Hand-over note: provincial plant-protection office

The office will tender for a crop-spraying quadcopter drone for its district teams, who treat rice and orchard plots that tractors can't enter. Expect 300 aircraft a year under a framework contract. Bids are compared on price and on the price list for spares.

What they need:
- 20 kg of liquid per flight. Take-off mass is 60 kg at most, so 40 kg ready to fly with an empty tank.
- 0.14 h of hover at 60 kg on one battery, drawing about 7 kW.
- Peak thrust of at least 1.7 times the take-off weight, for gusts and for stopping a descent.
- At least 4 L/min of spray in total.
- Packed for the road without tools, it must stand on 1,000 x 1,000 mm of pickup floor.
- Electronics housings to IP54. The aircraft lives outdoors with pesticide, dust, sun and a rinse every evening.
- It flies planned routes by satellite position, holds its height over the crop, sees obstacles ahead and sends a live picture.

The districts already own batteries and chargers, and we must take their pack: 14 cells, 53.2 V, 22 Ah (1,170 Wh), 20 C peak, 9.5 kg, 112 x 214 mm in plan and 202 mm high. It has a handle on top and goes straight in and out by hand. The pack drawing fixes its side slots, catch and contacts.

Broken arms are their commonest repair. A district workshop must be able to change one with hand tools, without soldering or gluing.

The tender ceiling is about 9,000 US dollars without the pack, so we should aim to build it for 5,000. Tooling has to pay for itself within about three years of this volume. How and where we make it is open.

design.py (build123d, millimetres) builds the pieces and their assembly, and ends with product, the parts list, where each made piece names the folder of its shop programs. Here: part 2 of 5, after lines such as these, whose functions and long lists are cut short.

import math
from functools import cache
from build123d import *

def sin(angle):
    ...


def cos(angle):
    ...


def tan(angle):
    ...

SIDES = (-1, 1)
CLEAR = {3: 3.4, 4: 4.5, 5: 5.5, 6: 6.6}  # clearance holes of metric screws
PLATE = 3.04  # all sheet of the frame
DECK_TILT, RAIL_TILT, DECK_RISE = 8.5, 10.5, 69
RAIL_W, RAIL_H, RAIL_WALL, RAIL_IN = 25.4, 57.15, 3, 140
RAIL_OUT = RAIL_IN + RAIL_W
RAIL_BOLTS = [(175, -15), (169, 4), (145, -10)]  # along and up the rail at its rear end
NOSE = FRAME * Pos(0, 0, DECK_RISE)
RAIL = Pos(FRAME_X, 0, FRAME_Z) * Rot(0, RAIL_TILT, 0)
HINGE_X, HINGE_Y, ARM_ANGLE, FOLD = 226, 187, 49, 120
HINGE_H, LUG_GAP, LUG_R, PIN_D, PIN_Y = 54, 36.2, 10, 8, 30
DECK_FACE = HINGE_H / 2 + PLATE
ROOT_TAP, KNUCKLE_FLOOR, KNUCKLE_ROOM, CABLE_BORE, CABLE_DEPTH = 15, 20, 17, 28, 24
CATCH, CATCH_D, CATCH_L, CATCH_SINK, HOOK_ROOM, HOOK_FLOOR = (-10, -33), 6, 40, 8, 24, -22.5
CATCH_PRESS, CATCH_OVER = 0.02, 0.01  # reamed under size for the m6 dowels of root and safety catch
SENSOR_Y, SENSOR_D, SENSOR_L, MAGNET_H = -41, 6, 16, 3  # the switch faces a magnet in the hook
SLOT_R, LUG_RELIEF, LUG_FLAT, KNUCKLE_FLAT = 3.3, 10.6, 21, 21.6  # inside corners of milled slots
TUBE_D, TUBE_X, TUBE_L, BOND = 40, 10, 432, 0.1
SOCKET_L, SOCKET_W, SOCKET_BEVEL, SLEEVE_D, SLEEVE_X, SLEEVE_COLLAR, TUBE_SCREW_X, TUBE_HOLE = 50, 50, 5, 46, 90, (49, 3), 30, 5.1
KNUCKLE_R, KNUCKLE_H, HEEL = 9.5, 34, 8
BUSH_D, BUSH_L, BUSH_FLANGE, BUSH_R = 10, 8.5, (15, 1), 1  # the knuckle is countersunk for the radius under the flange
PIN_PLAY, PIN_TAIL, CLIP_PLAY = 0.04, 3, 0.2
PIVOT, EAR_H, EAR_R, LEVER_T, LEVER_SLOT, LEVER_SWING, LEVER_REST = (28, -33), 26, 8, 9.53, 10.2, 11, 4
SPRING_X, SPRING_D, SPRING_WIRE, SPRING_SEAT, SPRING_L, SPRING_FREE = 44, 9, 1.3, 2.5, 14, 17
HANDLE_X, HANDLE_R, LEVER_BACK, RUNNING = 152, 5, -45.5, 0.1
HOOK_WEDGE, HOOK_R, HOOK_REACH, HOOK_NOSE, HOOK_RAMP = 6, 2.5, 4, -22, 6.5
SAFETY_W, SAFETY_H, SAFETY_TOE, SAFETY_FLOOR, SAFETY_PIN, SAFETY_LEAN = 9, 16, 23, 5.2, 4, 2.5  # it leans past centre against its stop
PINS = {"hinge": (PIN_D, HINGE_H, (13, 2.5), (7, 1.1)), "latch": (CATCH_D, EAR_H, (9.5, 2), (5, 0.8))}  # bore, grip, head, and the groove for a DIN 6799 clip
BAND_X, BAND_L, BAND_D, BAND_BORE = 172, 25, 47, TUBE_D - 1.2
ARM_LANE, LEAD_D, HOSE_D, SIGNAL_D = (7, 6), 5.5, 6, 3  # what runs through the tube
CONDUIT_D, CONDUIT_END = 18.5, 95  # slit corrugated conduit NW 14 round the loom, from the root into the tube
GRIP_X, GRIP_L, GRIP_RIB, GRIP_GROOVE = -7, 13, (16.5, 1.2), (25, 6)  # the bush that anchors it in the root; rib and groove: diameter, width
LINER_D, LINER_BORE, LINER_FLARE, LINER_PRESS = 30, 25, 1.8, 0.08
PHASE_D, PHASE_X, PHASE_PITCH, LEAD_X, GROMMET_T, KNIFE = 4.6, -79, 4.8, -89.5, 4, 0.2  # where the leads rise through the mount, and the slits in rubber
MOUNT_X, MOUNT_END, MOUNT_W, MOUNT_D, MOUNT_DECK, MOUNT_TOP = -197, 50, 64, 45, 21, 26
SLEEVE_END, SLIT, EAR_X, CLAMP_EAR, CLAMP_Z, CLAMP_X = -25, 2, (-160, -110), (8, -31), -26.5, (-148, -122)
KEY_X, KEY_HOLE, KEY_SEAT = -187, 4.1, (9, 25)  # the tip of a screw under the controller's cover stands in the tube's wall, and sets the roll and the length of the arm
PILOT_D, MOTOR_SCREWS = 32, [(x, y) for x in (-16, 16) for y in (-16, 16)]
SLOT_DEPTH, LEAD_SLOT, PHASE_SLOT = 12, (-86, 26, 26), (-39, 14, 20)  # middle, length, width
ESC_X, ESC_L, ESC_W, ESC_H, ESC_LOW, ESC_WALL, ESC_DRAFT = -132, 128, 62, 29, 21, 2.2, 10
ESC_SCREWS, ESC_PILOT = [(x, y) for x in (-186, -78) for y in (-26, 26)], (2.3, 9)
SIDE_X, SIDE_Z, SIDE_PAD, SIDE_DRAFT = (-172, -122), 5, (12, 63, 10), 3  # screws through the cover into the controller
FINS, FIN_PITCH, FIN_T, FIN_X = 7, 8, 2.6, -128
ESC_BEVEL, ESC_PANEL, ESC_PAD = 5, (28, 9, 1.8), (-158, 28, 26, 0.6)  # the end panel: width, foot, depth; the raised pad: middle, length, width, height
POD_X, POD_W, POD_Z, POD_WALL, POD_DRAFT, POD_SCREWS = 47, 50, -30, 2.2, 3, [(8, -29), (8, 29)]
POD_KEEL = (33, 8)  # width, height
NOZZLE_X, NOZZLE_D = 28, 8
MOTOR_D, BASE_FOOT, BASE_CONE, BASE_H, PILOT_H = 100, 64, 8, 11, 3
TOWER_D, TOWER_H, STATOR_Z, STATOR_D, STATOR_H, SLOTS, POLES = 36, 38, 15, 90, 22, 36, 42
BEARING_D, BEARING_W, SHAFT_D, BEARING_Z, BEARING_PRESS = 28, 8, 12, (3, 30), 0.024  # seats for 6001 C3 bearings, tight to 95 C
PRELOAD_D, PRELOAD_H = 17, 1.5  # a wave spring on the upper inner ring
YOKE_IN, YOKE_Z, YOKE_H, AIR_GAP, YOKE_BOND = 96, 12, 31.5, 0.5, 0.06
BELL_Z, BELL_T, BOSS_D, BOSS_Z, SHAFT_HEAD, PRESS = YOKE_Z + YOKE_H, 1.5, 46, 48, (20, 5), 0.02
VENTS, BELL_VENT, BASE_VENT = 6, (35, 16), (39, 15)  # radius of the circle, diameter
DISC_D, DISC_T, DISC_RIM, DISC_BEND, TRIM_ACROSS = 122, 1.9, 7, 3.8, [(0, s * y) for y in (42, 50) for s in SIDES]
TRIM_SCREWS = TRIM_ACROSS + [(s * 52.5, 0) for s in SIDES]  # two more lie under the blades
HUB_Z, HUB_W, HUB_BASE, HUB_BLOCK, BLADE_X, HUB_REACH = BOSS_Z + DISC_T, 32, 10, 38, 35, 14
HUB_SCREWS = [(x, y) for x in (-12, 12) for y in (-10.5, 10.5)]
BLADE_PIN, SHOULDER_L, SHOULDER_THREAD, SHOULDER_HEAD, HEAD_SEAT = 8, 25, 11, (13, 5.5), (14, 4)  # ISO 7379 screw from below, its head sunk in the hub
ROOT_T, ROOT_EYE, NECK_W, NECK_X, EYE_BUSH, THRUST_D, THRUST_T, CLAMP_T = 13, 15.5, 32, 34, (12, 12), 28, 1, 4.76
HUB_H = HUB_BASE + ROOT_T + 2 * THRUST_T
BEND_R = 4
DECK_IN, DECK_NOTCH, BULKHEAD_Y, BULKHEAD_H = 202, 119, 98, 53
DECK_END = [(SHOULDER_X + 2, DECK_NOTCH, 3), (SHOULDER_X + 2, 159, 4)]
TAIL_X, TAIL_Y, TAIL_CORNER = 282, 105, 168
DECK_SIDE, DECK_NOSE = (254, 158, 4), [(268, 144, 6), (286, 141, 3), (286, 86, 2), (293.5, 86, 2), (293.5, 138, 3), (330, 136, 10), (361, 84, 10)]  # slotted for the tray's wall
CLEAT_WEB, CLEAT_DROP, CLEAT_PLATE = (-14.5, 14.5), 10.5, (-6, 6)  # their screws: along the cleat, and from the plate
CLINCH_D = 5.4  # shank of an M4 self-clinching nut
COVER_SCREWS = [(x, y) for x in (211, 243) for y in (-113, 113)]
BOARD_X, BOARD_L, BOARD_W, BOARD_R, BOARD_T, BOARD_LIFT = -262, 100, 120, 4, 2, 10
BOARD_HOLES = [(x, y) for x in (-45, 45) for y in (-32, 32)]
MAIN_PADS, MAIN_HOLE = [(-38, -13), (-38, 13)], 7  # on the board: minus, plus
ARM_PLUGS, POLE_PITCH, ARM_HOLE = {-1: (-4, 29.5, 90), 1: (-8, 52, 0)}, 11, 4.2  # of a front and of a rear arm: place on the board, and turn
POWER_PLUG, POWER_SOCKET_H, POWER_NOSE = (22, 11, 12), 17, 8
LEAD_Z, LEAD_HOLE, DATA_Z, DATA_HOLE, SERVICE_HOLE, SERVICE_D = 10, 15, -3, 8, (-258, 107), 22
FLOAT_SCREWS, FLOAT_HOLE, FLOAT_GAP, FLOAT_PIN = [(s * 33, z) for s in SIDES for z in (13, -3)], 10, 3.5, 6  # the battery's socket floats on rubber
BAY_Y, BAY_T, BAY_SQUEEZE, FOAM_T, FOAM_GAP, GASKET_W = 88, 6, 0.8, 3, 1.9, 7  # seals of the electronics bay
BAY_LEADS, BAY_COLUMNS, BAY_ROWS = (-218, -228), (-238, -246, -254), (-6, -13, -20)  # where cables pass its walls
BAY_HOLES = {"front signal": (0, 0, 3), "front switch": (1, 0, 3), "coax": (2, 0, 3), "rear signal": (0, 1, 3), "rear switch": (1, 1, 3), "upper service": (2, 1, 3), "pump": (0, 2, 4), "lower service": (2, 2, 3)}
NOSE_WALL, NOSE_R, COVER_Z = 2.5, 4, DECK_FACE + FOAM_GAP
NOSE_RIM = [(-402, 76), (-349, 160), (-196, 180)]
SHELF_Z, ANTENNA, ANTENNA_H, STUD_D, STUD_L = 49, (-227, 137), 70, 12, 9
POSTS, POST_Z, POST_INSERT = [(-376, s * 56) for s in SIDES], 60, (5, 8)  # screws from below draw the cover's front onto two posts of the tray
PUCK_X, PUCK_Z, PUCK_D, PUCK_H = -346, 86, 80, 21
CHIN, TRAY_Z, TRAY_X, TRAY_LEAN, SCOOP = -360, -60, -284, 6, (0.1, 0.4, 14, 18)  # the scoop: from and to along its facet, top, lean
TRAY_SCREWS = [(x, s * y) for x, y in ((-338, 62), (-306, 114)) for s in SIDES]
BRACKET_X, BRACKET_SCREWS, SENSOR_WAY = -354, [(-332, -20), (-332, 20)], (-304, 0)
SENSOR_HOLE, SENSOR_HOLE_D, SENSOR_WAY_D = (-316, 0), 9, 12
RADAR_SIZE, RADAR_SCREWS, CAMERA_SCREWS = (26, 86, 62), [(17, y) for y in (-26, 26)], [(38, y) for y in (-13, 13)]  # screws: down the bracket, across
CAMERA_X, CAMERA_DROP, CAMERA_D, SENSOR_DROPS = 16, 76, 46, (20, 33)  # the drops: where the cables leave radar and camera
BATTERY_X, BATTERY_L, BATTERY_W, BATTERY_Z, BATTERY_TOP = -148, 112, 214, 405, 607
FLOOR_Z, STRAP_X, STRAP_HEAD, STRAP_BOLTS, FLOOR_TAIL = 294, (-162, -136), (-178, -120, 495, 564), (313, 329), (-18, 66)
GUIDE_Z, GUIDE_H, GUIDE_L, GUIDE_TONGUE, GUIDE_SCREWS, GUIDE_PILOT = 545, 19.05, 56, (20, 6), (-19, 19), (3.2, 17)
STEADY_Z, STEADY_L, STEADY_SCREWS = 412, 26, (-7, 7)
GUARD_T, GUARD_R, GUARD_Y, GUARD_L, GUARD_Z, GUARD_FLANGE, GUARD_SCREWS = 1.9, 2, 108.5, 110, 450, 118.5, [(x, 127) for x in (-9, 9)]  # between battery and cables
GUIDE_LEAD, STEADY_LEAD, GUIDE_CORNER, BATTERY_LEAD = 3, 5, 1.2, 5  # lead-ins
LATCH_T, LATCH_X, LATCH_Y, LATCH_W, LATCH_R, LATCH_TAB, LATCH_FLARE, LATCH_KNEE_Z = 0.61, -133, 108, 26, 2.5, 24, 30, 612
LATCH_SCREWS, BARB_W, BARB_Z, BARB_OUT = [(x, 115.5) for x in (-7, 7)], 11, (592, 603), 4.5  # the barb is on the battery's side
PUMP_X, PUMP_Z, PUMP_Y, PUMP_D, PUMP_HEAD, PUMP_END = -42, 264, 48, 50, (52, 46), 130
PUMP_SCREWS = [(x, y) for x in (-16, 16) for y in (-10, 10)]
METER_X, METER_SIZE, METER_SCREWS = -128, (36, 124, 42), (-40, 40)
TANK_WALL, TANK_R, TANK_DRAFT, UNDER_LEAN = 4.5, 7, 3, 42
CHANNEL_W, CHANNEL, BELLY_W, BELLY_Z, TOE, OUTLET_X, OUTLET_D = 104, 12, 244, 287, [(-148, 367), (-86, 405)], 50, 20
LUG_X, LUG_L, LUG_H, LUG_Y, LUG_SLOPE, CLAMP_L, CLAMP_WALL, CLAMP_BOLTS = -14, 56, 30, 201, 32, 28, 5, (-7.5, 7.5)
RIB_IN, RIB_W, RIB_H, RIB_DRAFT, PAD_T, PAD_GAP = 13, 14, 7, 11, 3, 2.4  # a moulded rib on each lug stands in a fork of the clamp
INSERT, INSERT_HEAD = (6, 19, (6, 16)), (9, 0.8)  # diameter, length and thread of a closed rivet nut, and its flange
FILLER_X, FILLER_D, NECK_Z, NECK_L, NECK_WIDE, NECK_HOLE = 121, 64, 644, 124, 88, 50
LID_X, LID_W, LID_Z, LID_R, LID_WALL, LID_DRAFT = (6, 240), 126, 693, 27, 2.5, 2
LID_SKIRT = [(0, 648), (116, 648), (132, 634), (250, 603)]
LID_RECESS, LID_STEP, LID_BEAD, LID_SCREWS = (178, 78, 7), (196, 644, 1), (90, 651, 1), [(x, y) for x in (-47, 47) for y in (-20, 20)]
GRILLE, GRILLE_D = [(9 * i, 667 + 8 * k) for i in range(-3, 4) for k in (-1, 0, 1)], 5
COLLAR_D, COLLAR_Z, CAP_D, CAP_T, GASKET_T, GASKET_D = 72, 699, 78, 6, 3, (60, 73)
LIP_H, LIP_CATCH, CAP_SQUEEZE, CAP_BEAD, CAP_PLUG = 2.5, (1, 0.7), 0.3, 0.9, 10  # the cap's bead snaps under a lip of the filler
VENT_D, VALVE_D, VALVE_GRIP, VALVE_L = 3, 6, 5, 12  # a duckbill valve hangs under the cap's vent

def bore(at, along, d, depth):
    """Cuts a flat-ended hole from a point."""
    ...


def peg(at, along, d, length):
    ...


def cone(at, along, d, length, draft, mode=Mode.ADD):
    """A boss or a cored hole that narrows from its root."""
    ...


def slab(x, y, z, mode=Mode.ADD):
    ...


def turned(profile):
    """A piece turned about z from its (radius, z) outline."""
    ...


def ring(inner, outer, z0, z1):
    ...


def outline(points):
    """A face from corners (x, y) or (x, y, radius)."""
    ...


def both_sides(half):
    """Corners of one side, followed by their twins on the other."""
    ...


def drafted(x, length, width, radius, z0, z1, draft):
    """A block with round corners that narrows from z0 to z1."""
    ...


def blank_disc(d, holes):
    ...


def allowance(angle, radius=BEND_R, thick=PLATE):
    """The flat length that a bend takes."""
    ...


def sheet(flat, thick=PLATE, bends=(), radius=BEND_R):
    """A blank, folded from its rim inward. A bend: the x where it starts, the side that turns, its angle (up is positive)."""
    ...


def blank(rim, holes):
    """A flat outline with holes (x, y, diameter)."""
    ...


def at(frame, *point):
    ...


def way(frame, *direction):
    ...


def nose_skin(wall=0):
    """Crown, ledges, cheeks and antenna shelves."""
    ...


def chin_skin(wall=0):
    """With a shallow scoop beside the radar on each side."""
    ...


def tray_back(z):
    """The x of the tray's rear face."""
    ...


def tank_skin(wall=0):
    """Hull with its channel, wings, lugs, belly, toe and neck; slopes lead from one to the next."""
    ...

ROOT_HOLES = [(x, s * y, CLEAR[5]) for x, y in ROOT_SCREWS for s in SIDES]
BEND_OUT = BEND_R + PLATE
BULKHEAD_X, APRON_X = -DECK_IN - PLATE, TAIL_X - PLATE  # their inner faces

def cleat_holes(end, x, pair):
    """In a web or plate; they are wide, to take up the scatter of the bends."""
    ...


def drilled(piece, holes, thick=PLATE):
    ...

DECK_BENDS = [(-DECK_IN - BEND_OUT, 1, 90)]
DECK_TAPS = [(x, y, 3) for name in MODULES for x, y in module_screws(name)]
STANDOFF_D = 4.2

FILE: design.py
DECK_SEATS = [(x, y, CLINCH_D) for x, y in TRAY_SCREWS] + [(BOARD_X + x, y, STANDOFF_D) for x, y in BOARD_HOLES]


def flat_avionics_deck():
    start = DECK_BENDS[0][0]

    def up(z):
        return start + allowance(90) + z + DECK_FACE - BEND_OUT

    half = [(up(BULKHEAD_H - DECK_FACE), BULKHEAD_Y, 4), (start - 3, BULKHEAD_Y, 1), (start - 3, BULKHEAD_Y + 4, 1), (-DECK_IN, BULKHEAD_Y + 4, 1), (-DECK_IN, DECK_NOTCH, 4), *((-x, y, r) for x, y, r in [*DECK_END, DECK_SIDE, *DECK_NOSE])]
    holes = [(-x, y, d) for x, y, d in ROOT_HOLES] + [(SERVICE_HOLE[0], s * SERVICE_HOLE[1], SERVICE_D) for s in SIDES] + cleat_holes(-1, up(HINGE_H / 2 - CLEAT_DROP), CLEAT_WEB)
    return blank(both_sides(half), holes + [(up(LEAD_Z), y, LEAD_HOLE) for _, y in MAIN_PADS] + [(up(z), y, FLOAT_HOLE) for y, z in FLOAT_SCREWS] + [(up(DATA_Z), 0, DATA_HOLE), (*SENSOR_HOLE, SENSOR_HOLE_D)])


def make_avionics_deck():
    return drilled(sheet(flat_avionics_deck(), PLATE, DECK_BENDS), DECK_TAPS + DECK_SEATS)


PLUG_Z_UP = BOARD_LIFT + BOARD_T - DECK_FACE + POWER_SOCKET_H + 7  # where the leads leave the arms' plugs
REAR_LEADS = [BOARD_X + ARM_PLUGS[1][0] + s * POLE_PITCH / 2 for s in (1, -1)]


def flat_bay_wall():
    """Squeezed between decks, bulkhead and tray, it seals round each cable; y is the nose's z.
    Each row of holes is slit to the tray's edge, so that a cable goes in and out with its plug on; the decks press the slits shut."""
    high, back = HINGE_H / 2 + BAY_SQUEEZE, BULKHEAD_X + BAY_SQUEEZE
    rim = [(back, -high, BEND_R + BAY_SQUEEZE), (back, high), (tray_back(high) - BAY_SQUEEZE, high), (tray_back(-high) - BAY_SQUEEZE, -high)]
    with BuildSketch() as flat:
        add(blank(rim, [(x, PLUG_Z_UP, LEAD_D) for x in (*BAY_LEADS, *REAR_LEADS)]))
        with Locations((BAY_LEADS[0], PLUG_Z_UP), *((BAY_COLUMNS[0], z) for z in BAY_ROWS)):
            Rectangle(BOARD_L, KNIFE, align=(Align.MAX, Align.CENTER), mode=Mode.SUBTRACT)
    return flat.face()


BAY_WAYS = [(BAY_COLUMNS[i], BAY_ROWS[k], d) for i, k, d in BAY_HOLES.values()]


def make_bay_wall():
    return drilled(sheet(flat_bay_wall(), BAY_T), BAY_WAYS, BAY_T)


def flat_cover_gasket():
    with BuildSketch() as flat:
        add(outline(both_sides([(x, y - 0.3, NOSE_R) for x, y in NOSE_RIM])))
        offset(amount=-GASKET_W, mode=Mode.SUBTRACT)
    return flat.face()


def make_cover_gasket():
    return sheet(flat_cover_gasket(), FOAM_T)


SOCKET_PAD_T = 5


def flat_socket_pad():
    """Seals the collars of the battery's socket; x is the nose's y, y its z."""
    return blank([(x * 25, z, 3) for x, z in ((-1, -11), (1, -11), (1, 21), (-1, 21))], [(y, LEAD_Z, LEAD_HOLE - 3) for _, y in MAIN_PADS] + [(0, DATA_Z, DATA_HOLE - 3)])


def make_socket_pad():
    return sheet(flat_socket_pad(), SOCKET_PAD_T)


TAIL_BENDS = [(TAIL_X - BEND_OUT, 1, -90)]


def flat_tail_cover():
    start = TAIL_BENDS[0][0]

    def down(z):
        return start + allowance(90) + DECK_FACE - BEND_OUT - z

    half = [(DECK_IN, DECK_NOTCH, 4), *DECK_END, (252, 159, 6), (TAIL_X - 4, TAIL_CORNER, 5), (TAIL_X - 4, TAIL_Y + 4, 1), (start - 3, TAIL_Y + 4, 1), (start - 3, TAIL_Y, 1), (down(-HINGE_H / 2), TAIL_Y, 4)]
    return blank(both_sides(half), ROOT_HOLES + cleat_holes(1, down(CLEAT_DROP - HINGE_H / 2), CLEAT_WEB))


def make_tail_cover():
    return sheet(flat_tail_cover(), PLATE, TAIL_BENDS)


# ======================================================================== battery bay and pump carrier
CARRIER = Pos(0, 0, FLOOR_Z) * Rot(0, 0, 90)
CARRIER_Y = RAIL_IN - PLATE
CARRIER_BENDS = [(s * (CARRIER_Y - BEND_OUT), s, 90) for s in SIDES]
STRAP_MID = sum(STRAP_X) / 2
GUIDE_HOLES = [(BATTERY_X + x, z + GUIDE_H / 2) for z, pair in ((GUIDE_Z, GUIDE_SCREWS), (STEADY_Z, STEADY_SCREWS)) for x in pair]


def flat_pump_carrier():
    def up(x, z, more):
        return CARRIER_Y - BEND_OUT + allowance(90) + z - FLOOR_Z - BEND_OUT, -x, more

    top = STRAP_BOLTS[1] + 9
    half = [up(STRAP_X[0], top, 5), up(STRAP_X[1], top, 5), (FLOOR_TAIL[1] + 40, -STRAP_X[1], 10), (FLOOR_TAIL[1], -STRAP_X[1] - 40, 10), (FLOOR_TAIL[1], -FLOOR_TAIL[0], 6)]
    holes = [up(STRAP_MID, z, CLEAR[5]) for z in STRAP_BOLTS] + [(PUMP_Y + y, -PUMP_X - x, CLEAR[4]) for x, y in PUMP_SCREWS] + [(METER_SCREWS[1], -METER_X, CLEAR[4])]
    return blank(half + [(-x, *rest) for x, *rest in half[::-1]], holes + [(-x, y, d) for x, y, d in holes] + [(0, -PUMP_X + 12, 44)])


def make_pump_carrier():
    return sheet(flat_pump_carrier(), PLATE, CARRIER_BENDS)


def flat_carrier_strap():
    """As seen from the left: it hangs on the rail's front bolts."""
    (x0, x1, z0, z1), low = STRAP_HEAD, STRAP_BOLTS[0] - 9
    rim = [(STRAP_X[0], low, 5), (STRAP_X[0], z0 - 20, 10), (x0, z0, 6), (x0, z1, 4), (x1, z1, 4), (x1, z0, 6), (STRAP_X[1], z0 - 20, 10), (STRAP_X[1], low, 5)]
    bolts = [tuple(at(RAIL, -u, 0, -w))[::2] for u, w in RAIL_BOLTS] + [(STRAP_MID, z) for z in STRAP_BOLTS]
    return blank(rim, [(*p, CLEAR[5]) for p in bolts] + [(*p, CLEAR[4]) for p in GUIDE_HOLES])


def make_carrier_strap():
    return sheet(flat_carrier_strap())


GUIDE_T = RAIL_IN - PLATE - BATTERY_W / 2 - 0.5


def flat_battery_guide(length=GUIDE_L):
    width, reach = GUIDE_TONGUE
    half = [(0, length / 2), (GUIDE_T, length / 2, 1), (GUIDE_T, width / 2, GUIDE_CORNER), (GUIDE_T + reach, width / 2, 2)]
    return blank(both_sides(half), [])


def guide_ways():
    """The middles of three square rooms, beside and before the tongue, whose upper edges are the lead-ins."""
    width, reach = GUIDE_TONGUE
    return [(GUIDE_T + GUIDE_L / 2, side * (width + GUIDE_L) / 2) for side in SIDES] + [(GUIDE_T + reach + GUIDE_L / 2, 0)]


def guide_block(length, screws, lead):
    with BuildPart() as guide:
        extrude(flat_battery_guide(length), GUIDE_H)
        for x, y in guide_ways():
            add(drafted(x, GUIDE_L + 2 * lead, GUIDE_L + 2 * lead, GUIDE_CORNER + lead, GUIDE_H, GUIDE_H - lead, 45).moved(Pos(0, y, 0)), mode=Mode.SUBTRACT)
        for y in screws:
            bore((0, y, GUIDE_H / 2), (1, 0, 0), *GUIDE_PILOT)
    return guide.part


UPRIGHT_PILOTS = [(CARRIER_Y - y, LATCH_X - BATTERY_X + x, GUIDE_PILOT[0]) for x, y in LATCH_SCREWS] + [(CARRIER_Y - y, x, GUIDE_PILOT[0]) for x, y in GUARD_SCREWS]


def make_battery_guide():
    """The battery hangs on its tongue."""
    return drilled(guide_block(GUIDE_L, GUIDE_SCREWS, GUIDE_LEAD), UPRIGHT_PILOTS, GUIDE_H)


def make_battery_steady():
    """Keeps the battery's foot from swinging."""
    return guide_block(STEADY_L, STEADY_SCREWS, STEADY_LEAD)


GUARD_OUT = GUARD_R + GUARD_T
GUARD_BENDS = [(-GUARD_OUT, 1, 90)]


def flat_cable_guard():
    """A wall that hangs from the battery's guide, and keeps the cables out of the battery's way; x runs up from the guide's underside."""
    def on_flange(y):
        return allowance(90, GUARD_R, GUARD_T) + y - GUARD_Y - 2 * GUARD_OUT

    x, y = GUARD_SCREWS[-1]
    half = [(GUARD_Z - GUIDE_Z, GUARD_L / 2, 12), (on_flange(GUARD_FLANGE), GUARD_L / 2, 2), (on_flange(GUARD_FLANGE), x + 12, 4), (on_flange(y + 6), x + 12, 4)]
    return blank(both_sides(half), [(on_flange(v), u, CLEAR[4]) for u, v in GUARD_SCREWS])


def make_cable_guard():
    return sheet(flat_cable_guard(), GUARD_T, GUARD_BENDS, GUARD_R)


LATCH_Z, LATCH_ROOT = GUIDE_Z + GUIDE_H, LATCH_R + LATCH_T
LATCH_PLACE = Plane((LATCH_X, LATCH_Y + LATCH_T, LATCH_Z), x_dir=(0, 0, 1), z_dir=(0, -1, 0)).location
LATCH_BENDS = [(LATCH_KNEE_Z - LATCH_Z, 1, -LATCH_FLARE), (LATCH_ROOT, -1, -90)]


def flat_battery_latch():
    """A leaf whose window drops over the battery's barb, so that a pull runs along the leaf and does not open it."""
    tip, half = LATCH_BENDS[0][0] + allowance(LATCH_FLARE, LATCH_R, LATCH_T) + LATCH_TAB, BARB_W / 2 + 1

    def on_foot(y):
        return LATCH_ROOT - allowance(90, LATCH_R, LATCH_T) - (y - LATCH_Y - LATCH_ROOT)

    with BuildSketch() as flat:
        add(blank(both_sides([(on_foot(LATCH_Y + 20), LATCH_W / 2, 3), (tip, LATCH_W / 2, 6)]), [(on_foot(y), x, CLEAR[4]) for x, y in LATCH_SCREWS]))
        add(outline(both_sides([(BARB_Z[0] - 1 - LATCH_Z, half, 1), (BARB_Z[1] + 0.5 - LATCH_Z, half, 0.6)])), mode=Mode.SUBTRACT)
    return flat.face()


def make_battery_latch():
    return sheet(flat_battery_latch(), LATCH_T, LATCH_BENDS, LATCH_R)


# ======================================================================== arm
def on_pin(radius, angle, aside=0):
    return radius * cos(angle) + aside * sin(angle), PIN_Y + radius * sin(angle) - aside * cos(angle)


def knuckle_plan():
    """The heel's flat meets the floor of the root's fork when the arm is folded."""
    with BuildSketch() as plan:
        add(outline([(0, 0), (0, PIN_Y), on_pin(PIN_Y - KNUCKLE_FLOOR, 270 - FOLD), on_pin(PIN_Y - KNUCKLE_FLOOR, 270 - FOLD, HEEL), (5, PIN_Y + 12, 4), (22, SOCKET_W / 2, 7), (SOCKET_L, SOCKET_W / 2), (SOCKET_L, 0)]))
        add(outline([(0, PIN_Y), on_pin(KNUCKLE_R, 190), on_pin(PIN_Y - KNUCKLE_FLOOR, 270 - FOLD)]))
        with Locations((0, PIN_Y)):
            Circle(KNUCKLE_R)
        add(outline([(0, 0), (0, KNUCKLE_FLAT), (-KNUCKLE_R, KNUCKLE_FLAT), (-KNUCKLE_R, 0)]), mode=Mode.SUBTRACT)
    return plan.face()


def ear_plan():
    x0, y0 = PIVOT[0] - EAR_R, PIVOT[1] - EAR_R
    return outline([(0, 0), (0, -SOCKET_W / 2), (x0, -SOCKET_W / 2, 5), (x0, y0, EAR_R), (SOCKET_L, y0, 4), (SOCKET_L, 0)])


def make_arm_socket():
    top, half = HINGE_H / 2, SOCKET_W / 2
    with BuildPart() as socket:
        with BuildSketch(Plane.YZ) as block:
            Rectangle(SOCKET_W, HINGE_H)
            chamfer(block.vertices(), SOCKET_BEVEL)
        extrude(amount=SOCKET_L)
        bore((0, PIN_Y, -top), (0, 0, 1), 2 * LUG_RELIEF, HINGE_H)
        extrude(knuckle_plan(), KNUCKLE_H / 2, both=True)
        extrude(ear_plan(), EAR_H / 2, both=True)
        peg((SOCKET_L, 0, 0), (1, 0, 0), SLEEVE_D, SLEEVE_X - SOCKET_L)
        peg((SOCKET_L, 0, 0), (1, 0, 0), *SLEEVE_COLLAR)
        bore((TUBE_X, 0, 0), (1, 0, 0), TUBE_D + BOND, SLEEVE_X)
        cone((SLEEVE_X, 0, 0), (-1, 0, 0), TUBE_D + BOND + 1.6, 0.8, 45, Mode.SUBTRACT)
        bore((-1, 0, 0), (1, 0, 0), LINER_D, TUBE_X + 1)
        slab((0, SLEEVE_X), (-HINGE_H, -half), (-LEVER_SLOT / 2, LEVER_SLOT / 2), Mode.SUBTRACT)
        bore((SPRING_X, -half, 0), (0, 1, 0), SPRING_D + 0.5, SPRING_SEAT)
        for place, d in (((0, PIN_Y), BUSH_D), (PIVOT, CATCH_D), ((TUBE_SCREW_X, 0), 5)):
            bore((*place, -top), (0, 0, 1), d, HINGE_H)
        for side in SIDES:
            cone((0, PIN_Y, side * KNUCKLE_H / 2), (0, 0, -side), BUSH_D + 2 * BUSH_R, BUSH_R, 45, Mode.SUBTRACT)
    return socket.part


def pin_outline(name):
    """From the tip to the rim of the head; z = 0 lies under the head."""
    d, grip, (head, high), (_, groove) = PINS[name]
    r, end = (d - PIN_PLAY) / 2, grip + groove + PIN_TAIL
    return [(r - 0.8, -end), (r, 0.8 - end), (r, 0), (head / 2, 0), (head / 2, high - 0.6), (head / 2 - 0.6, high)]


def groove_z(name):
    _, grip, _, (_, groove) = PINS[name]
    return -grip - CLIP_PLAY - groove


def headed_pin(name):
    (_, _, (head, _), (core, groove)), rim = PINS[name], pin_outline(name)
    with BuildPart() as pin:
        add(turned([(0, rim[0][1]), *rim, (0, rim[-1][1])]))
        add(ring(core, head, groove_z(name), groove_z(name) + groove), mode=Mode.SUBTRACT)
    return pin.part


def make_hinge_pin():
    return headed_pin("hinge")


def make_latch_pin():
    return headed_pin("latch")


SPRING_Y = -SOCKET_W / 2 + SPRING_SEAT - SPRING_L
HANDLE = (HANDLE_X, PIVOT[1] - (TUBE_D / 2 + HANDLE_R + PIVOT[1] + (HANDLE_X - PIVOT[0]) * sin(LEVER_SWING)) / cos(LEVER_SWING))
THROAT_Y = CATCH[1] - CATCH_D / 2 - (PIVOT[0] - CATCH[0]) * sin(LEVER_REST) - 0.3


def hook_throat(stock=0):
    """The room for the catch pin. The hook's face is an eccentric arc: a self-locking wedge that draws the butting faces together and follows their wear."""
    reach = PIVOT[0] - CATCH[0]
    with BuildSketch() as throat:
        with Locations((CATCH[0] + reach * cos(HOOK_WEDGE), CATCH[1] + reach * sin(HOOK_WEDGE))):
            Circle(reach + CATCH_D / 2 - stock)
        add(outline([(HOOK_NOSE, THROAT_Y), (-3, THROAT_Y), (-3, HOOK_FLOOR), (HOOK_NOSE, HOOK_FLOOR)]), mode=Mode.INTERSECT)
        fillet(throat.vertices(), HOOK_R)
    return throat.face()


def flat_latch_lever(stock=0):
    """The hook's ramp rides over the catch pin as the arm opens. Off the pin, a lug rests on the socket; pressed, the handle stops on the tube."""
    (px, py), (cx, cy), (hx, hy) = PIVOT, CATCH, HANDLE
    x0, x1, tip = SPRING_X - SPRING_D / 2 - 0.4, SPRING_X + SPRING_D / 2 + 0.4, cy + HOOK_REACH

    def lug(x, *radius):
        return x, py + (-SOCKET_W / 2 - py - (px - x) * sin(LEVER_REST)) / cos(LEVER_REST), *radius

    with BuildSketch() as flat:
        add(outline([(cx, tip), (HOOK_NOSE + HOOK_RAMP, tip, 1), (HOOK_NOSE, tip - HOOK_RAMP, 1), (HOOK_NOSE, LEVER_BACK, 1), (px, LEVER_BACK + 1, 30), (62, LEVER_BACK + 1, 30), (108, LEVER_BACK, 40), (hx - 14, hy - HANDLE_R, 10), (hx, hy - HANDLE_R),
                     (hx, hy + HANDLE_R), (hx - 14, hy + HANDLE_R, 10), (108, py - 5, 30), (x1 + 8, py + 1.5, 5), (x1, py + 1.5), (x1, SPRING_Y), (x0, SPRING_Y), (x0, py + 2), (14, py + 2, 2), lug(10, 1), lug(3, 1), (-3, py - 1), (cx, py - 1)]))
        with Locations(HANDLE):
            Circle(HANDLE_R)
        with Locations(PIVOT):
            Circle(EAR_R - 0.8)
        add(hook_throat(stock), mode=Mode.SUBTRACT)
    return flat.face()


LEVER_HOLES = [(*PIVOT, CATCH_D + RUNNING), (*HANDLE, SAFETY_PIN + RUNNING)]
MAGNET_SEAT = (HOOK_NOSE, SENSOR_Y, LEVER_T / 2)


def make_latch_lever():
    with BuildPart() as lever:
        add(drilled(sheet(flat_latch_lever(), LEVER_T), LEVER_HOLES, LEVER_T))
        bore(MAGNET_SEAT, (1, 0, 0), SENSOR_D + 0.1, MAGNET_H + 0.2)
    return lever.part


def safety_plan():
    with BuildSketch() as plan:
        with Locations((0, (SAFETY_TOE - SAFETY_W / 2) / 2)):
            SlotOverall(SAFETY_TOE + SAFETY_W / 2, SAFETY_W, rotation=90)
    return plan.face()


def make_safety_catch():
    """A fork on the handle's end. Turned toward the tube, it props the handle before the hook can leave the pin."""
    with BuildPart() as catch:
        extrude(safety_plan(), SAFETY_H / 2, both=True)
        slab((-SAFETY_W, SAFETY_W), (-SAFETY_W, SAFETY_FLOOR), (-LEVER_SLOT / 2, LEVER_SLOT / 2), Mode.SUBTRACT)
        bore((0, 0, -SAFETY_H / 2), (0, 0, 1), SAFETY_PIN - CATCH_PRESS, SAFETY_H)
    return catch.part


def make_latch_spring():
    return ring(SPRING_D - 2 * SPRING_WIRE, SPRING_D, 0, SPRING_L)


def make_arm_band():
    return ring(BAND_BORE, BAND_D, 0, BAND_L)


GRIP_R, GRIP_BORE, GRIP_END = CABLE_BORE / 2 - 0.05, CONDUIT_D / 2 + 0.1, GRIP_L / 2
GRIP_OUTSIDE = [(GRIP_R - 0.5, GRIP_END), (GRIP_R, GRIP_END - 0.5), (GRIP_R, 0.5 - GRIP_END), (GRIP_R - 0.5, -GRIP_END)]
GRIP_MOUTH = [(GRIP_BORE + 2.5, GRIP_END), (GRIP_BORE + 0.8, GRIP_END - 2), (GRIP_BORE, GRIP_END - 5), (GRIP_BORE, GRIP_RIB[1] - 3), (GRIP_RIB[0] / 2, GRIP_RIB[1] - 3)]
GRIP_BACK = [(GRIP_BORE + 0.5, -GRIP_END), (GRIP_BORE, 0.5 - GRIP_END), (GRIP_BORE, -3), (GRIP_RIB[0] / 2, -3)]


def make_cable_bush():
    """Its rib stands in a corrugation of the conduit, and a set screw in its groove holds it in the root. So the conduit draws the loom out of the tube as the arm folds, and pushes it back as it opens."""
    core, wide = GRIP_GROOVE
    with BuildPart() as bush:
        add(turned(GRIP_OUTSIDE + GRIP_BACK + GRIP_MOUTH[::-1]))
        add(ring(core, CABLE_BORE, -wide / 2, wide / 2), mode=Mode.SUBTRACT)
    return bush.part


LINER_R = (LINER_D + LINER_PRESS) / 2
LINER_OUTSIDE = [(LINER_R - 0.4, TUBE_X), (LINER_R, TUBE_X - 0.4), (LINER_R, 0.3)]
LINER_INSIDE = [(LINER_BORE / 2 + LINER_FLARE, 0.3), (LINER_BORE / 2 + 0.6, 1.5), (LINER_BORE / 2, 4), (LINER_BORE / 2, TUBE_X - 1), (LINER_BORE / 2 + 1, TUBE_X)]


def make_cable_liner():
    """A bell mouth in the socket, over which the conduit slides."""
    return turned(LINER_OUTSIDE + LINER_INSIDE)


def mount_section():
    """The extruded profile: a sleeve with clamping ears under a flat deck."""
    r, ear = MOUNT_D / 2, CLAMP_EAR[0]
    with BuildSketch() as section:
        Circle(r)
        add(outline(both_sides([(MOUNT_TOP, MOUNT_W / 2, 1), (MOUNT_DECK, MOUNT_W / 2, 1), (MOUNT_DECK, 18, 2), (0, 18), (0, ear), (CLAMP_EAR[1], ear, 1)])).rotate(Axis.Z, 90))
        Circle((TUBE_D + BOND) / 2, mode=Mode.SUBTRACT)
    return section.face()


def mount_slots(more=0):
    return [outline([(x + i * (length / 2 + more), k * (width / 2 + more), 5 + more) for i, k in ((-1, -1), (1, -1), (1, 1), (-1, 1))]) for x, length, width in (LEAD_SLOT, PHASE_SLOT)]


def slot_grommet(slot, phase_x, holes=()):
    """It opens at its slits to go round the leads. Pushed into a slot of the mount, it shuts, and keeps them off the metal. A hole: x, y, diameter, and the way of its slit."""
    with BuildSketch() as flat:
        add(mount_slots(0.25)[slot])
        with Locations((phase_x, 0)):
            SlotCenterToCenter(2 * PHASE_PITCH, PHASE_D, 90, mode=Mode.SUBTRACT)
            Rectangle(MOUNT_W, KNIFE, align=(Align.MIN, Align.CENTER), mode=Mode.SUBTRACT)
        for x, y, d, turn in holes:
            with Locations((x, y)):
                Circle(d / 2, mode=Mode.SUBTRACT)
                Rectangle(MOUNT_W, KNIFE, turn, (Align.MIN, Align.CENTER), Mode.SUBTRACT)
    return flat.face()


def flat_lead_grommet():
    return slot_grommet(0, PHASE_X, [(LEAD_X, 0, SIGNAL_D, 180), *((LEAD_X, side * ARM_LANE[0], LEAD_D, side * 90) for side in SIDES)])


def flat_phase_grommet():
    return slot_grommet(1, PHASE_SLOT[0])


def make_lead_grommet():
    return sheet(flat_lead_grommet(), GROMMET_T)


def make_phase_grommet():
    return sheet(flat_phase_grommet(), GROMMET_T)


def mount_plan():
    with BuildSketch() as plan:
        Circle(MOUNT_END)
        Rectangle(-MOUNT_X, MOUNT_W, align=(Align.MAX, Align.CENTER))
        Rectangle(-4 * MOUNT_X, MOUNT_W, mode=Mode.INTERSECT)
    return plan.face()

def make_motor_mount():
    with BuildPart() as mount:
        extrude(Plane.YZ.offset(MOUNT_X) * mount_section(), MOUNT_END - MOUNT_X)
        extrude(mount_plan(), MOUNT_W, both=True, mode=Mode.INTERSECT)
        slab((SLEEVE_END, MOUNT_END), (-MOUNT_W, MOUNT_W), (-MOUNT_W, MOUNT_DECK), Mode.SUBTRACT)
        slab((MOUNT_X, 0), (-SLIT / 2, SLIT / 2), (-MOUNT_W, 0), Mode.SUBTRACT)
        for x in ((MOUNT_X, EAR_X[0]), (EAR_X[1], 0)):
            slab(x, (-MOUNT_W, MOUNT_W), (-MOUNT_W, -MOUNT_D / 2), Mode.SUBTRACT)
        for slot in mount_slots():
            extrude(Plane.XY.offset(MOUNT_TOP) * slot, -SLOT_DEPTH, mode=Mode.SUBTRACT)
        for places, d in (([(0, 0)], PILOT_D + 0.1), (MOTOR_SCREWS, CLEAR[4]), (ESC_SCREWS, CLEAR[3]), (POD_SCREWS, 3)):
            for x, y in places:
                bore((x, y, MOUNT_DECK), (0, 0, 1), d, MOUNT_TOP)
        for x in CLAMP_X:
            bore((x, 0, CLAMP_Z), (0, -1, 0), CLEAR[4], 10)
            bore((x, 0, CLAMP_Z), (0, 1, 0), 4, 10)
        bore((KEY_X, 0, 0), (0, 0, 1), 4, MOUNT_TOP)
        bore((KEY_X, 0, KEY_SEAT[1]), (0, 0, 1), KEY_SEAT[0], 2)
    return mount.part


def controller_skin(wall=0):
    """Low under the fins, high and bevelled over the capacitors, with a sunk panel in its inboard end."""
    width, foot, deep = ESC_PANEL
    with BuildPart() as skin:
        add(drafted(ESC_X, ESC_L - 2 * wall, ESC_W - 2 * wall, 11 - wall, 0, ESC_H - wall, ESC_DRAFT))
        chamfer(skin.faces().sort_by(Axis.Z)[-1].edges(), ESC_BEVEL - 0.5 * wall)
        with BuildSketch(Plane.XZ):
            add(outline([(FIN_X - 10 - wall, ESC_H + 1), (FIN_X - 8 - wall, ESC_LOW - wall, 1.5 + wall), (0, ESC_LOW - wall), (0, ESC_H + 1)]))
        extrude(amount=ESC_W, both=True, mode=Mode.SUBTRACT)
        add(drafted(ESC_X - ESC_L / 2 + foot * tan(ESC_DRAFT), 2 * (deep + 1 + wall), width + 2 * wall, 1.5 + wall, ESC_H, foot - wall, 2), mode=Mode.SUBTRACT)
    return skin.part


def controller_room():
    with BuildPart() as room:
        add(controller_skin(ESC_WALL))
        for x, y in ESC_SCREWS:
            cone((x, y * 1.03, ESC_H), (0, 0, -1), 9.6, ESC_H, 2, Mode.SUBTRACT)
    return room.part


SIDE_SEATS = [Pos(x, side * (SIDE_PAD[1] / 2 - SIDE_Z * tan(SIDE_DRAFT)), SIDE_Z) * Rot(side * (SIDE_DRAFT - 90), 0, 0) for x in SIDE_X for side in SIDES]  # z outward


def make_controller_cover(pilots=True):
    with BuildPart() as fins:
        for k in range(FINS):
            add(drafted(FIN_X + k * FIN_PITCH, FIN_T + 0.6, ESC_W, 1, ESC_LOW - 1, ESC_H - 0.5, 2))
        add(drafted(ESC_X, ESC_L - 4, ESC_W - 4, 6, 0, ESC_H, ESC_DRAFT), mode=Mode.INTERSECT)
    with BuildPart() as cover:
        add(controller_skin())
        add([fins.part, drafted(*ESC_PAD[:3], 3, ESC_H - 1, ESC_H + ESC_PAD[3], ESC_DRAFT), *(drafted(x, *SIDE_PAD[:2], 1.5, 0, SIDE_PAD[2], SIDE_DRAFT) for x in SIDE_X)])
        add(controller_room(), mode=Mode.SUBTRACT)
        for x, y in ESC_SCREWS * pilots:
            bore((x, y, 0), (0, 0, 1), *ESC_PILOT)
        for seat in SIDE_SEATS * pilots:
            bore(seat.position, way(seat, 0, 0, -1), CLEAR[3], 5)
    return cover.part


def pod_skin(wall=0):
    """It steps in to a narrower keel."""
    middle, length = (POD_X + SLEEVE_END + 0.3) / 2, POD_X - SLEEVE_END - 0.3 - 2 * wall
    width, high = POD_KEEL
    with BuildPart() as skin:
        add(drafted(middle, length, POD_W - 2 * wall, 9 - wall, MOUNT_DECK, POD_Z + wall, POD_DRAFT))
        chamfer(skin.faces().sort_by(Axis.Z)[0].edges(), 4 - 0.6 * wall)
        with BuildSketch(Plane.YZ):
            for side in SIDES:
                add(outline([(side * y, z, *r) for y, z, *r in ((width / 2 - 1.5 - wall, POD_Z - 1), (width / 2 - wall, POD_Z + high + wall, 1 + wall), (POD_W, POD_Z + high + 4 + wall), (POD_W, POD_Z - 1))]))
        extrude(amount=2 * POD_X, both=True, mode=Mode.SUBTRACT)
    return skin.part


def pod_notch(reach=1):
    """The way in for the hose."""
    return Solid.extrude(Plane.YZ.offset(SLEEVE_END - reach) * outline([(-15, MOUNT_DECK + 1), (-13, -14, 8), (13, -14, 8), (15, MOUNT_DECK + 1)]), (reach + 8, 0, 0))


def make_pod_cap():
    with BuildPart() as pod:
        add(pod_skin())
        with BuildSketch(Plane.XY.offset(MOUNT_DECK)):
            with Locations((POD_SCREWS[0][0], 0)):
                RectangleRounded(16, MOUNT_W + 2, 4)
        extrude(amount=-POD_WALL)
        add(pod_skin(POD_WALL), mode=Mode.SUBTRACT)
        add(pod_notch(), mode=Mode.SUBTRACT)
        for x, y in POD_SCREWS:
            bore((x, y, MOUNT_DECK), (0, 0, -1), CLEAR[3], POD_WALL)
        bore((NOZZLE_X, 0, POD_Z), (0, 0, 1), NOZZLE_D + 0.4, 5)
        bore((-8, 0, POD_Z), (0, 0, 1), 4, 5)  # drain
    return pod.part


# ======================================================================== motor
SEAT_R, TOWER_R = (BEARING_D - BEARING_PRESS) / 2, TOWER_D / 2 - 0.03
BASE_UNDER = [(PILOT_D / 2 - 0.5, -PILOT_H), (PILOT_D / 2, 0.5 - PILOT_H), (PILOT_D / 2, 0), (BASE_FOOT / 2, 0), (MOTOR_D / 2, BASE_CONE), (MOTOR_D / 2, BASE_H)]
BASE_OVER = [(TOWER_R - 0.5, TOWER_H), (TOWER_R, TOWER_H - 0.5), (TOWER_R, STATOR_Z), (TOWER_D / 2 + 1.5, STATOR_Z), (TOWER_D / 2 + 1.5, BASE_H), (MOTOR_D / 2, BASE_H)]
BASE_LOW_SEAT = [(SEAT_R + 0.4, -PILOT_H), (SEAT_R, 0.4 - PILOT_H), (SEAT_R, BEARING_Z[0] + BEARING_W), (BEARING_D / 2 - 1.5, BEARING_Z[0] + BEARING_W)]
BASE_HIGH_SEAT = [(SEAT_R + 0.4, TOWER_H), (SEAT_R, TOWER_H - 0.4), (SEAT_R, BEARING_Z[1]), (BEARING_D / 2 - 1.5, BEARING_Z[1])]


def vents(radius):
    return [(radius * cos(360 / VENTS * k), radius * sin(360 / VENTS * k)) for k in range(VENTS)]


def make_motor_base():
    with BuildPart() as base:
        add(turned(BASE_UNDER + BASE_OVER[-2::-1] + BASE_HIGH_SEAT + BASE_LOW_SEAT[::-1]))
        for places, d in ((MOTOR_SCREWS, 4), (vents(BASE_VENT[0]), BASE_VENT[1])):
            for x, y in places:
                bore((x, y, 0), (0, 0, 1), d, BASE_H)
    return base.part


SPIGOT_R = (YOKE_IN - YOKE_BOND) / 2
BELL_OVER = [(BOSS_D / 2, BOSS_Z), (BOSS_D / 2, BELL_Z + BELL_T), (MOTOR_D / 2 - 1, BELL_Z + BELL_T), (MOTOR_D / 2, BELL_Z + BELL_T - 1), (MOTOR_D / 2, BELL_Z)]
BELL_HUB_Z = TOWER_H + PRELOAD_H
BELL_UNDER = [(PRELOAD_D / 2 + 0.5, BELL_HUB_Z), (PRELOAD_D / 2 + 0.5, TOWER_H + 2), (SPIGOT_R - 0.4, TOWER_H + 2), (SPIGOT_R, TOWER_H + 2.4), (SPIGOT_R, BELL_Z), (MOTOR_D / 2, BELL_Z)]


def make_rotor_bell():
    with BuildPart() as bell:
        add(turned([(SHAFT_D / 2, BELL_HUB_Z), *BELL_UNDER, *BELL_OVER[-2::-1], (SHAFT_D / 2 + 0.6, BOSS_Z), (SHAFT_D / 2, BOSS_Z - 0.6)]))
        for places, d in ((HUB_SCREWS, 4), (vents(BELL_VENT[0]), BELL_VENT[1])):
            for x, y in places:
                bore((x, y, TOWER_H), (0, 0, 1), d, BOSS_Z)
    return bell.part


def make_rotor_yoke():
    return turned([(YOKE_IN / 2, YOKE_Z), (MOTOR_D / 2, YOKE_Z), (MOTOR_D / 2, BELL_Z), (YOKE_IN / 2 + 0.3, BELL_Z), (YOKE_IN / 2, BELL_Z - 0.3)])


SHAFT_OUTLINE = [(SHAFT_D / 2 - 0.5, BEARING_Z[0]), (SHAFT_D / 2, BEARING_Z[0] + 0.5), (SHAFT_D / 2, BELL_HUB_Z), (SHAFT_D / 2 + PRESS / 2, BELL_HUB_Z + 1), (SHAFT_D / 2 + PRESS / 2, BOSS_Z),
                 (SHAFT_HEAD[0] / 2, BOSS_Z), (SHAFT_HEAD[0] / 2, BOSS_Z + SHAFT_HEAD[1] - 0.5), (SHAFT_HEAD[0] / 2 - 0.5, BOSS_Z + SHAFT_HEAD[1])]
SHAFT_TAP = 17


def make_motor_shaft():
    with BuildPart() as shaft:
        add(turned([(0, BEARING_Z[0]), *SHAFT_OUTLINE, (0, BOSS_Z + SHAFT_HEAD[1])]))
        bore((0, 0, BEARING_Z[0]), (0, 0, 1), 8, SHAFT_TAP)
        bore((0, 0, BEARING_Z[0]), (0, 0, 1), 6.8, SHAFT_TAP + 4)
    return shaft.part


DISC_BORE, DISC_HOLES = SHAFT_HEAD[0] + 0.3, [(x, y, CLEAR[4]) for x, y in HUB_SCREWS] + [(side * BLADE_X, 0, HEAD_SEAT[0]) for side in SIDES]


def make_guard_disc():
    """Upside down, as it is spun. The rotor is balanced with washers under its trim screws, along the blades and across them."""
    r, rim = DISC_D / 2, DISC_RIM - DISC_T
    with BuildPart() as disc:
        with BuildSketch(Plane.XZ):
            add(outline([(DISC_BORE / 2, 0), (DISC_BORE / 2, -DISC_T), (r, -DISC_T, DISC_BEND + DISC_T), (r, rim), (r - DISC_T, rim), (r - DISC_T, 0, DISC_BEND)]))
        revolve(axis=Axis.Z)
        for x, y, d in DISC_HOLES + [(x, y, 3) for x, y in TRIM_SCREWS]:
            bore((x, y, 0), (0, 0, -1), d, DISC_T)
    return disc.part


def hub_plan():
    with BuildSketch() as plan:
        RectangleRounded(2 * (BLADE_X + HUB_REACH), HUB_W, 12)
    return plan.face()


PILOT_DEPTH, HUB_BORE, PIVOTS = 4, 14, [(side * BLADE_X, 0) for side in SIDES]


def make_rotor_hub():
    """The plain shoulder of each blade's screw stands in reamed seats of hub and clamp, so that no thread is sheared or bent."""
    with BuildPart() as hub:
        extrude(hub_plan(), HUB_BASE)
        slab((-HUB_BLOCK / 2, HUB_BLOCK / 2), (-HUB_W / 2, HUB_W / 2), (HUB_BASE, HUB_H))
        bore((0, 0, 0), (0, 0, 1), SHAFT_HEAD[0] + 0.1, PILOT_DEPTH)
        cone((0, 0, 0), (0, 0, 1), SHAFT_HEAD[0] + 1.1, 0.5, 45, Mode.SUBTRACT)
        for places, d in ((HUB_SCREWS, CLEAR[4]), (PIVOTS, BLADE_PIN), ([(0, 0)], HUB_BORE)):
            for x, y in places:
                bore((x, y, 0), (0, 0, 1), d, HUB_H)
        for x, y in PIVOTS:
            bore((x, y, 0), (0, 0, 1), *HEAD_SEAT)
            cone((x, y, HEAD_SEAT[1]), (0, 0, 1), BLADE_PIN + 1, 0.5, 45, Mode.SUBTRACT)
    return hub.part


def flat_blade_clamp():
    with BuildSketch() as clamp:
        add(hub_plan())
        with Locations(*HUB_SCREWS):
            Circle(CLEAR[4] / 2, mode=Mode.SUBTRACT)
        Circle(6, mode=Mode.SUBTRACT)
    return clamp.face()


def make_blade_clamp():
    return drilled(sheet(flat_blade_clamp(), CLAMP_T), [(x, y, BLADE_PIN) for x, y in PIVOTS], CLAMP_T)


def flat_thrust_washer():
    """The blade's nut clamps the root between two of these, and their rims take the moment of its lift."""
    return blank_disc(THRUST_D, [(0, 0, BLADE_PIN + 0.3)])


def make_thrust_washer():
    return sheet(flat_thrust_washer(), THRUST_T)


# ======================================================================== covers
def nose_wells(wall=0):
    """The sunk seats of the cover's screws: their outside, or with a wall their inside."""
    return [Solid.make_cone(6.8 - wall, 6.8 - wall + 30 * tan(2), 30, Plane((-x, y, DECK_FACE + wall))) for x, y in COVER_SCREWS]


def make_nose_cover():
    """The wells stand on the deck and the bosses on the tray's posts; they set the squeeze of the gasket under the rim."""
    bosses = [Solid.make_cone(POST_INSERT[0], POST_INSERT[0] + 20 * tan(1), 20, Plane((x, y, POST_Z))) for x, y in POSTS]
    with BuildPart() as cover:
        add(nose_skin())
        add(nose_skin(NOSE_WALL).cut(*nose_wells(), *bosses), mode=Mode.SUBTRACT)
        add([Solid.make_box(500, 500, 50, Plane((-500, -250, COVER_Z - 50))).cut(*nose_wells()), *nose_wells(NOSE_WALL)], mode=Mode.SUBTRACT)
        for x, y in COVER_SCREWS:
            bore((-x, y, DECK_FACE), (0, 0, 1), CLEAR[4], NOSE_WALL)
        for x, y, z in [(ANTENNA[0], s * ANTENNA[1], SHELF_Z) for s in SIDES] + [(PUCK_X, 0, PUCK_Z)]:
            bore((x, y, z - 6), (0, 0, 1), STUD_D + 1.2, 10)
        for x, y in POSTS:
            bore((x, y, POST_Z), (0, 0, 1), POST_INSERT[0], POST_INSERT[1] + 5)
    return cover.part


TRAY_SEATS = [(x, y, -DECK_FACE) for x, y in TRAY_SCREWS] + [(x, y, POST_Z) for x, y in POSTS]


def tray_wells(wall=0):
    """Four reach the deck, and two posts the cover."""
    return [Solid.make_cone(7 - wall, 7 - wall + (z - TRAY_Z + 10) * tan(1.2), z - TRAY_Z + 10, Plane((x, y, z - wall), z_dir=(0, 0, -1))) for x, y, z in TRAY_SEATS]


def tray_notch(reach=10):
    """The deck passes through the middle of the tray's rear wall."""
    return Solid.extrude(Plane.YZ.offset(TRAY_X - 12) * outline([(s * (BAY_Y + y), z) for s, y, z in ((-1, -1.6, -DECK_FACE), (1, -1.6, -DECK_FACE), (1, 1.7, DECK_FACE + 1), (-1, 1.7, DECK_FACE + 1))]), (12 + reach, 0, 0))


def make_nose_tray():
    with BuildPart() as tray:
        add(chin_skin())
        add(chin_skin(NOSE_WALL).cut(*tray_wells()), mode=Mode.SUBTRACT)
        add([Solid.make_box(500, 500, 50, Plane((-500, -250, DECK_FACE))).cut(*tray_wells()), *tray_wells(NOSE_WALL), tray_notch()], mode=Mode.SUBTRACT)
        for seat in TRAY_SEATS:
            bore(seat, (0, 0, -1), CLEAR[4], NOSE_WALL)
        for (x, y), d in [(p, CLEAR[4]) for p in BRACKET_SCREWS] + [(SENSOR_WAY, SENSOR_WAY_D)]:
            bore((x, y, TRAY_Z), (0, 0, 1), d, NOSE_WALL)
    return tray.part


BRACKET = NOSE * Pos(0, 0, TRAY_Z - PLATE)
BRACKET_BENDS = [(BRACKET_X, -1, DECK_TILT - 90)]
SENSORS = Pos(at(BRACKET, BRACKET_X, 0, -BEND_R) + Vector(-BEND_OUT, 0, 0))  # on the bracket's upright face, where its bend ends


def flat_sensor_bracket():
    start = BRACKET_X - allowance(90 - DECK_TILT)
    holes = [(start - drop, y, CLEAR[3]) for drop, y in RADAR_SCREWS + CAMERA_SCREWS] + [(x, y, CLEAR[4]) for x, y in BRACKET_SCREWS]
    with BuildSketch() as flat:
        add(blank(both_sides([(BRACKET_SCREWS[0][0] + 10, 34, 5), (start - 26, 34, 5), (start - 46, 20, 4)]), holes))
        with Locations((start - sum(SENSOR_DROPS) / 2, 0)):
            SlotCenterToCenter(SENSOR_DROPS[1] - SENSOR_DROPS[0], 12, mode=Mode.SUBTRACT)
    return flat.face()


def make_sensor_bracket():
    return sheet(flat_sensor_bracket(), PLATE, BRACKET_BENDS)


# ======================================================================== tank and filler head
TANK_SEATS = [Pos(FILLER_X + x, y, NECK_Z) for x, y in LID_SCREWS]  # above the liquid


def make_tank():
    with BuildPart() as tank:
        add(tank_skin())
        add(tank_skin(TANK_WALL), mode=Mode.SUBTRACT)
        bore((FILLER_X, 0, NECK_Z), (0, 0, -1), NECK_HOLE, 8)
        bore((OUTLET_X, 0, BELLY_Z), (0, 0, 1), OUTLET_D, 8)
        for seat in TANK_SEATS:
            bore(seat.position, way(seat, 0, 0, -1), INSERT[0], 8)
    return tank.part


def clamp_section():
    """Stands on the rail's outer face and presses a rubber pad on the slope of the tank's lug."""
    out, t = LUG_Y + 1 - RAIL_OUT, CLAMP_WALL

    def slope(y, lift=0):
        return y, RAIL_H / 2 + LUG_H + (out - 1 - y) * tan(LUG_SLOPE) + (PAD_GAP + lift) / cos(LUG_SLOPE)

    return outline([(0, -22, 1), (t, -22, 1), (t, 10.5, 5.5), (out + t, 29.5, 8), (*slope(out + t, t), 10), (*slope(19.5, t), 1), (*slope(17), 1), (*slope(out), 5.5), (out, 32.5, 5.5), (0, 13.5, 4)])


def clamp_fork():
    with BuildSketch() as fork:
        with Locations((0, LUG_Y - RIB_IN - RAIL_OUT - 9)):
            SlotCenterToCenter(20, RIB_W + 0.6, rotation=90)
    return fork.face()


FORK_Z = RAIL_H / 2 + LUG_H - 2


def make_tank_clamp():
    with BuildPart() as clamp:
        extrude(Plane.YZ * clamp_section(), CLAMP_L / 2, both=True)
        extrude(Plane.XY.offset(FORK_Z) * clamp_fork(), LUG_H, mode=Mode.SUBTRACT)
        for x in CLAMP_BOLTS:
            bore((x, 0, 0), (0, 1, 0), CLEAR[6], CLAMP_WALL)  # wide, so that the clamp is pressed on the moulded lug before it is tightened
    return clamp.part


def flat_clamp_pad():
    return blank([(RIB_W / 2 + 1, -6, 1), (CLAMP_L / 2, -6, 1), (CLAMP_L / 2, 10, 1), (RIB_W / 2 + 1, 10, 1)], [])


def make_clamp_pad():
    return sheet(flat_clamp_pad(), PAD_T)


LID_FLOOR, SEAL_Z, WELL_Z = LID_Z - LID_RECESS[2], NECK_Z + GASKET_T - 0.6, NECK_Z + INSERT_HEAD[1]


def lid_skin(wall=0):
    middle, length, low = sum(LID_X) / 2, LID_X[1] - LID_X[0], LID_SKIRT[-1][1] - 5
    grow = 2 * (LID_Z - 20 - low) * tan(LID_DRAFT) - 2 * wall
    with BuildPart() as skin:
        add(drafted(middle, length + grow, LID_W + grow, LID_R + 2 - wall, low, LID_Z - wall, LID_DRAFT))
        chamfer(skin.faces().sort_by(Axis.Z)[-1].edges(), 4 - 0.6 * wall)
        add(drafted(middle, LID_RECESS[0] + 2 * wall, LID_RECESS[1] + 2 * wall, 10 + wall, LID_Z + 1 - wall, LID_FLOOR - wall, 12), mode=Mode.SUBTRACT)
    return skin.part


def lid_band(end, x, z, proud):
    """A low band round one end of the skirt."""
    with BuildPart() as band:
        add(lid_skin(-proud))
        add(drafted(x + end * LID_W, 2 * LID_W, 2 * LID_W, 2, LID_SKIRT[-1][1] - 5, z, LID_DRAFT), mode=Mode.INTERSECT)
    return band.part


def under_skirt():
    return Solid.extrude(Plane.XZ.offset(-LID_W) * outline([(-50, LID_SKIRT[0][1]), *LID_SKIRT[1:], (300, LID_SKIRT[-1][1]), (300, 570), (-50, 570)]), (0, -2 * LID_W, 0))


def lid_wells(wall=0):
    """They stand on the flanges of the tank's inserts, and set the squeeze of the gasket: their outside, or with a wall their inside."""
    return [Solid.make_cone(7.2 - wall, 7.2 - wall + 46 * tan(1.5), 46, Plane((FILLER_X + x, y, WELL_Z + wall))) for x, y in LID_SCREWS]


def filler_bore():
    """It widens downward from the lip, so that the core draws out."""
    r, (catch, slope), low = FILLER_D / 2, LIP_CATCH, COLLAR_Z - LIP_H
    return turned([(0, SEAL_Z), (r + catch + (low - slope - SEAL_Z) * tan(0.6), SEAL_Z), (r + catch, low - slope), (r, low), (r, COLLAR_Z - 0.8), (r + 0.8, COLLAR_Z), (0, COLLAR_Z)]).moved(Pos(FILLER_X, 0, 0))


def make_filler_head(grille=True):
    cups = [*lid_wells(), Solid.make_cone(COLLAR_D / 2, COLLAR_D / 2 - (LID_FLOOR - SEAL_Z) * tan(0.6), LID_FLOOR - SEAL_Z, Plane((FILLER_X, 0, LID_FLOOR), z_dir=(0, 0, -1)))]
    with BuildPart() as head:
        add(lid_skin())
        cone((FILLER_X, 0, LID_FLOOR - 1), (0, 0, 1), COLLAR_D, COLLAR_Z - LID_FLOOR + 1, 1)
        add([lid_band(1, *LID_STEP), lid_band(-1, *LID_BEAD)])
        add(drafted(LID_X[1] - 6.5, 3, 66, 1.2, LID_Z - 1, LID_Z + 3, 3))  # thumb ridge
        add(lid_skin(LID_WALL).cut(*cups), mode=Mode.SUBTRACT)
        add([under_skirt().cut(*cups), *lid_wells(LID_WALL), filler_bore()], mode=Mode.SUBTRACT)
        for x, y in LID_SCREWS:
            bore((FILLER_X + x, y, WELL_Z), (0, 0, 1), 4.6, LID_WALL)
        for y, z in GRILLE * grille:
            bore((LID_X[0] - 2, y, z), (1, 0, 0), GRILLE_D, 8)
    return head.part


def make_filler_cap():
    """Its plug seals in the filler's lip and its bead catches under it; the tab peels it out. Air comes in through the valve in its middle as the pumps draw."""
    r, lip, seat, foot = CAP_D / 2, FILLER_D / 2, VALVE_D / 2, 1 - VALVE_GRIP
    catch = LIP_H + CAP_BEAD * LIP_CATCH[1] / LIP_CATCH[0] - 0.1
    boss = [(VENT_D / 2, 1), (seat, 1), (seat, foot), (seat + 1.8, foot), (seat + 2, 1)]
    plug = [(lip - 2.7, 1), (lip - 2.4, -CAP_PLUG), (lip - 0.8, -CAP_PLUG), (lip + CAP_BEAD, -catch - 1), (lip + CAP_BEAD, -catch), (lip + CAP_SQUEEZE, -LIP_H), (lip + CAP_SQUEEZE, 0)]
    with BuildPart() as cap:
        add(turned([*boss, *plug, (r, 0), (r - 0.3, CAP_T - 1), (r - 1.3, CAP_T), (r - 5, CAP_T), (r - 7, CAP_T - 2), (6, CAP_T - 2), (5, CAP_T - 1), (VENT_D / 2, CAP_T - 1)]))
        with BuildSketch():
            with Locations((0, r + 2)):
                RectangleRounded(26, 34, 10)
            with Locations((r * cos(-55), r * sin(-55))):
                Circle(6)
            Circle(r - 3, mode=Mode.SUBTRACT)
        extrude(amount=CAP_T - 1.5, taper=3)
    return cap.part


def flat_filler_gasket():
    return blank_disc(GASKET_D[1], [(0, 0, GASKET_D[0])])


def make_filler_gasket():
    return sheet(flat_filler_gasket(), GASKET_T)
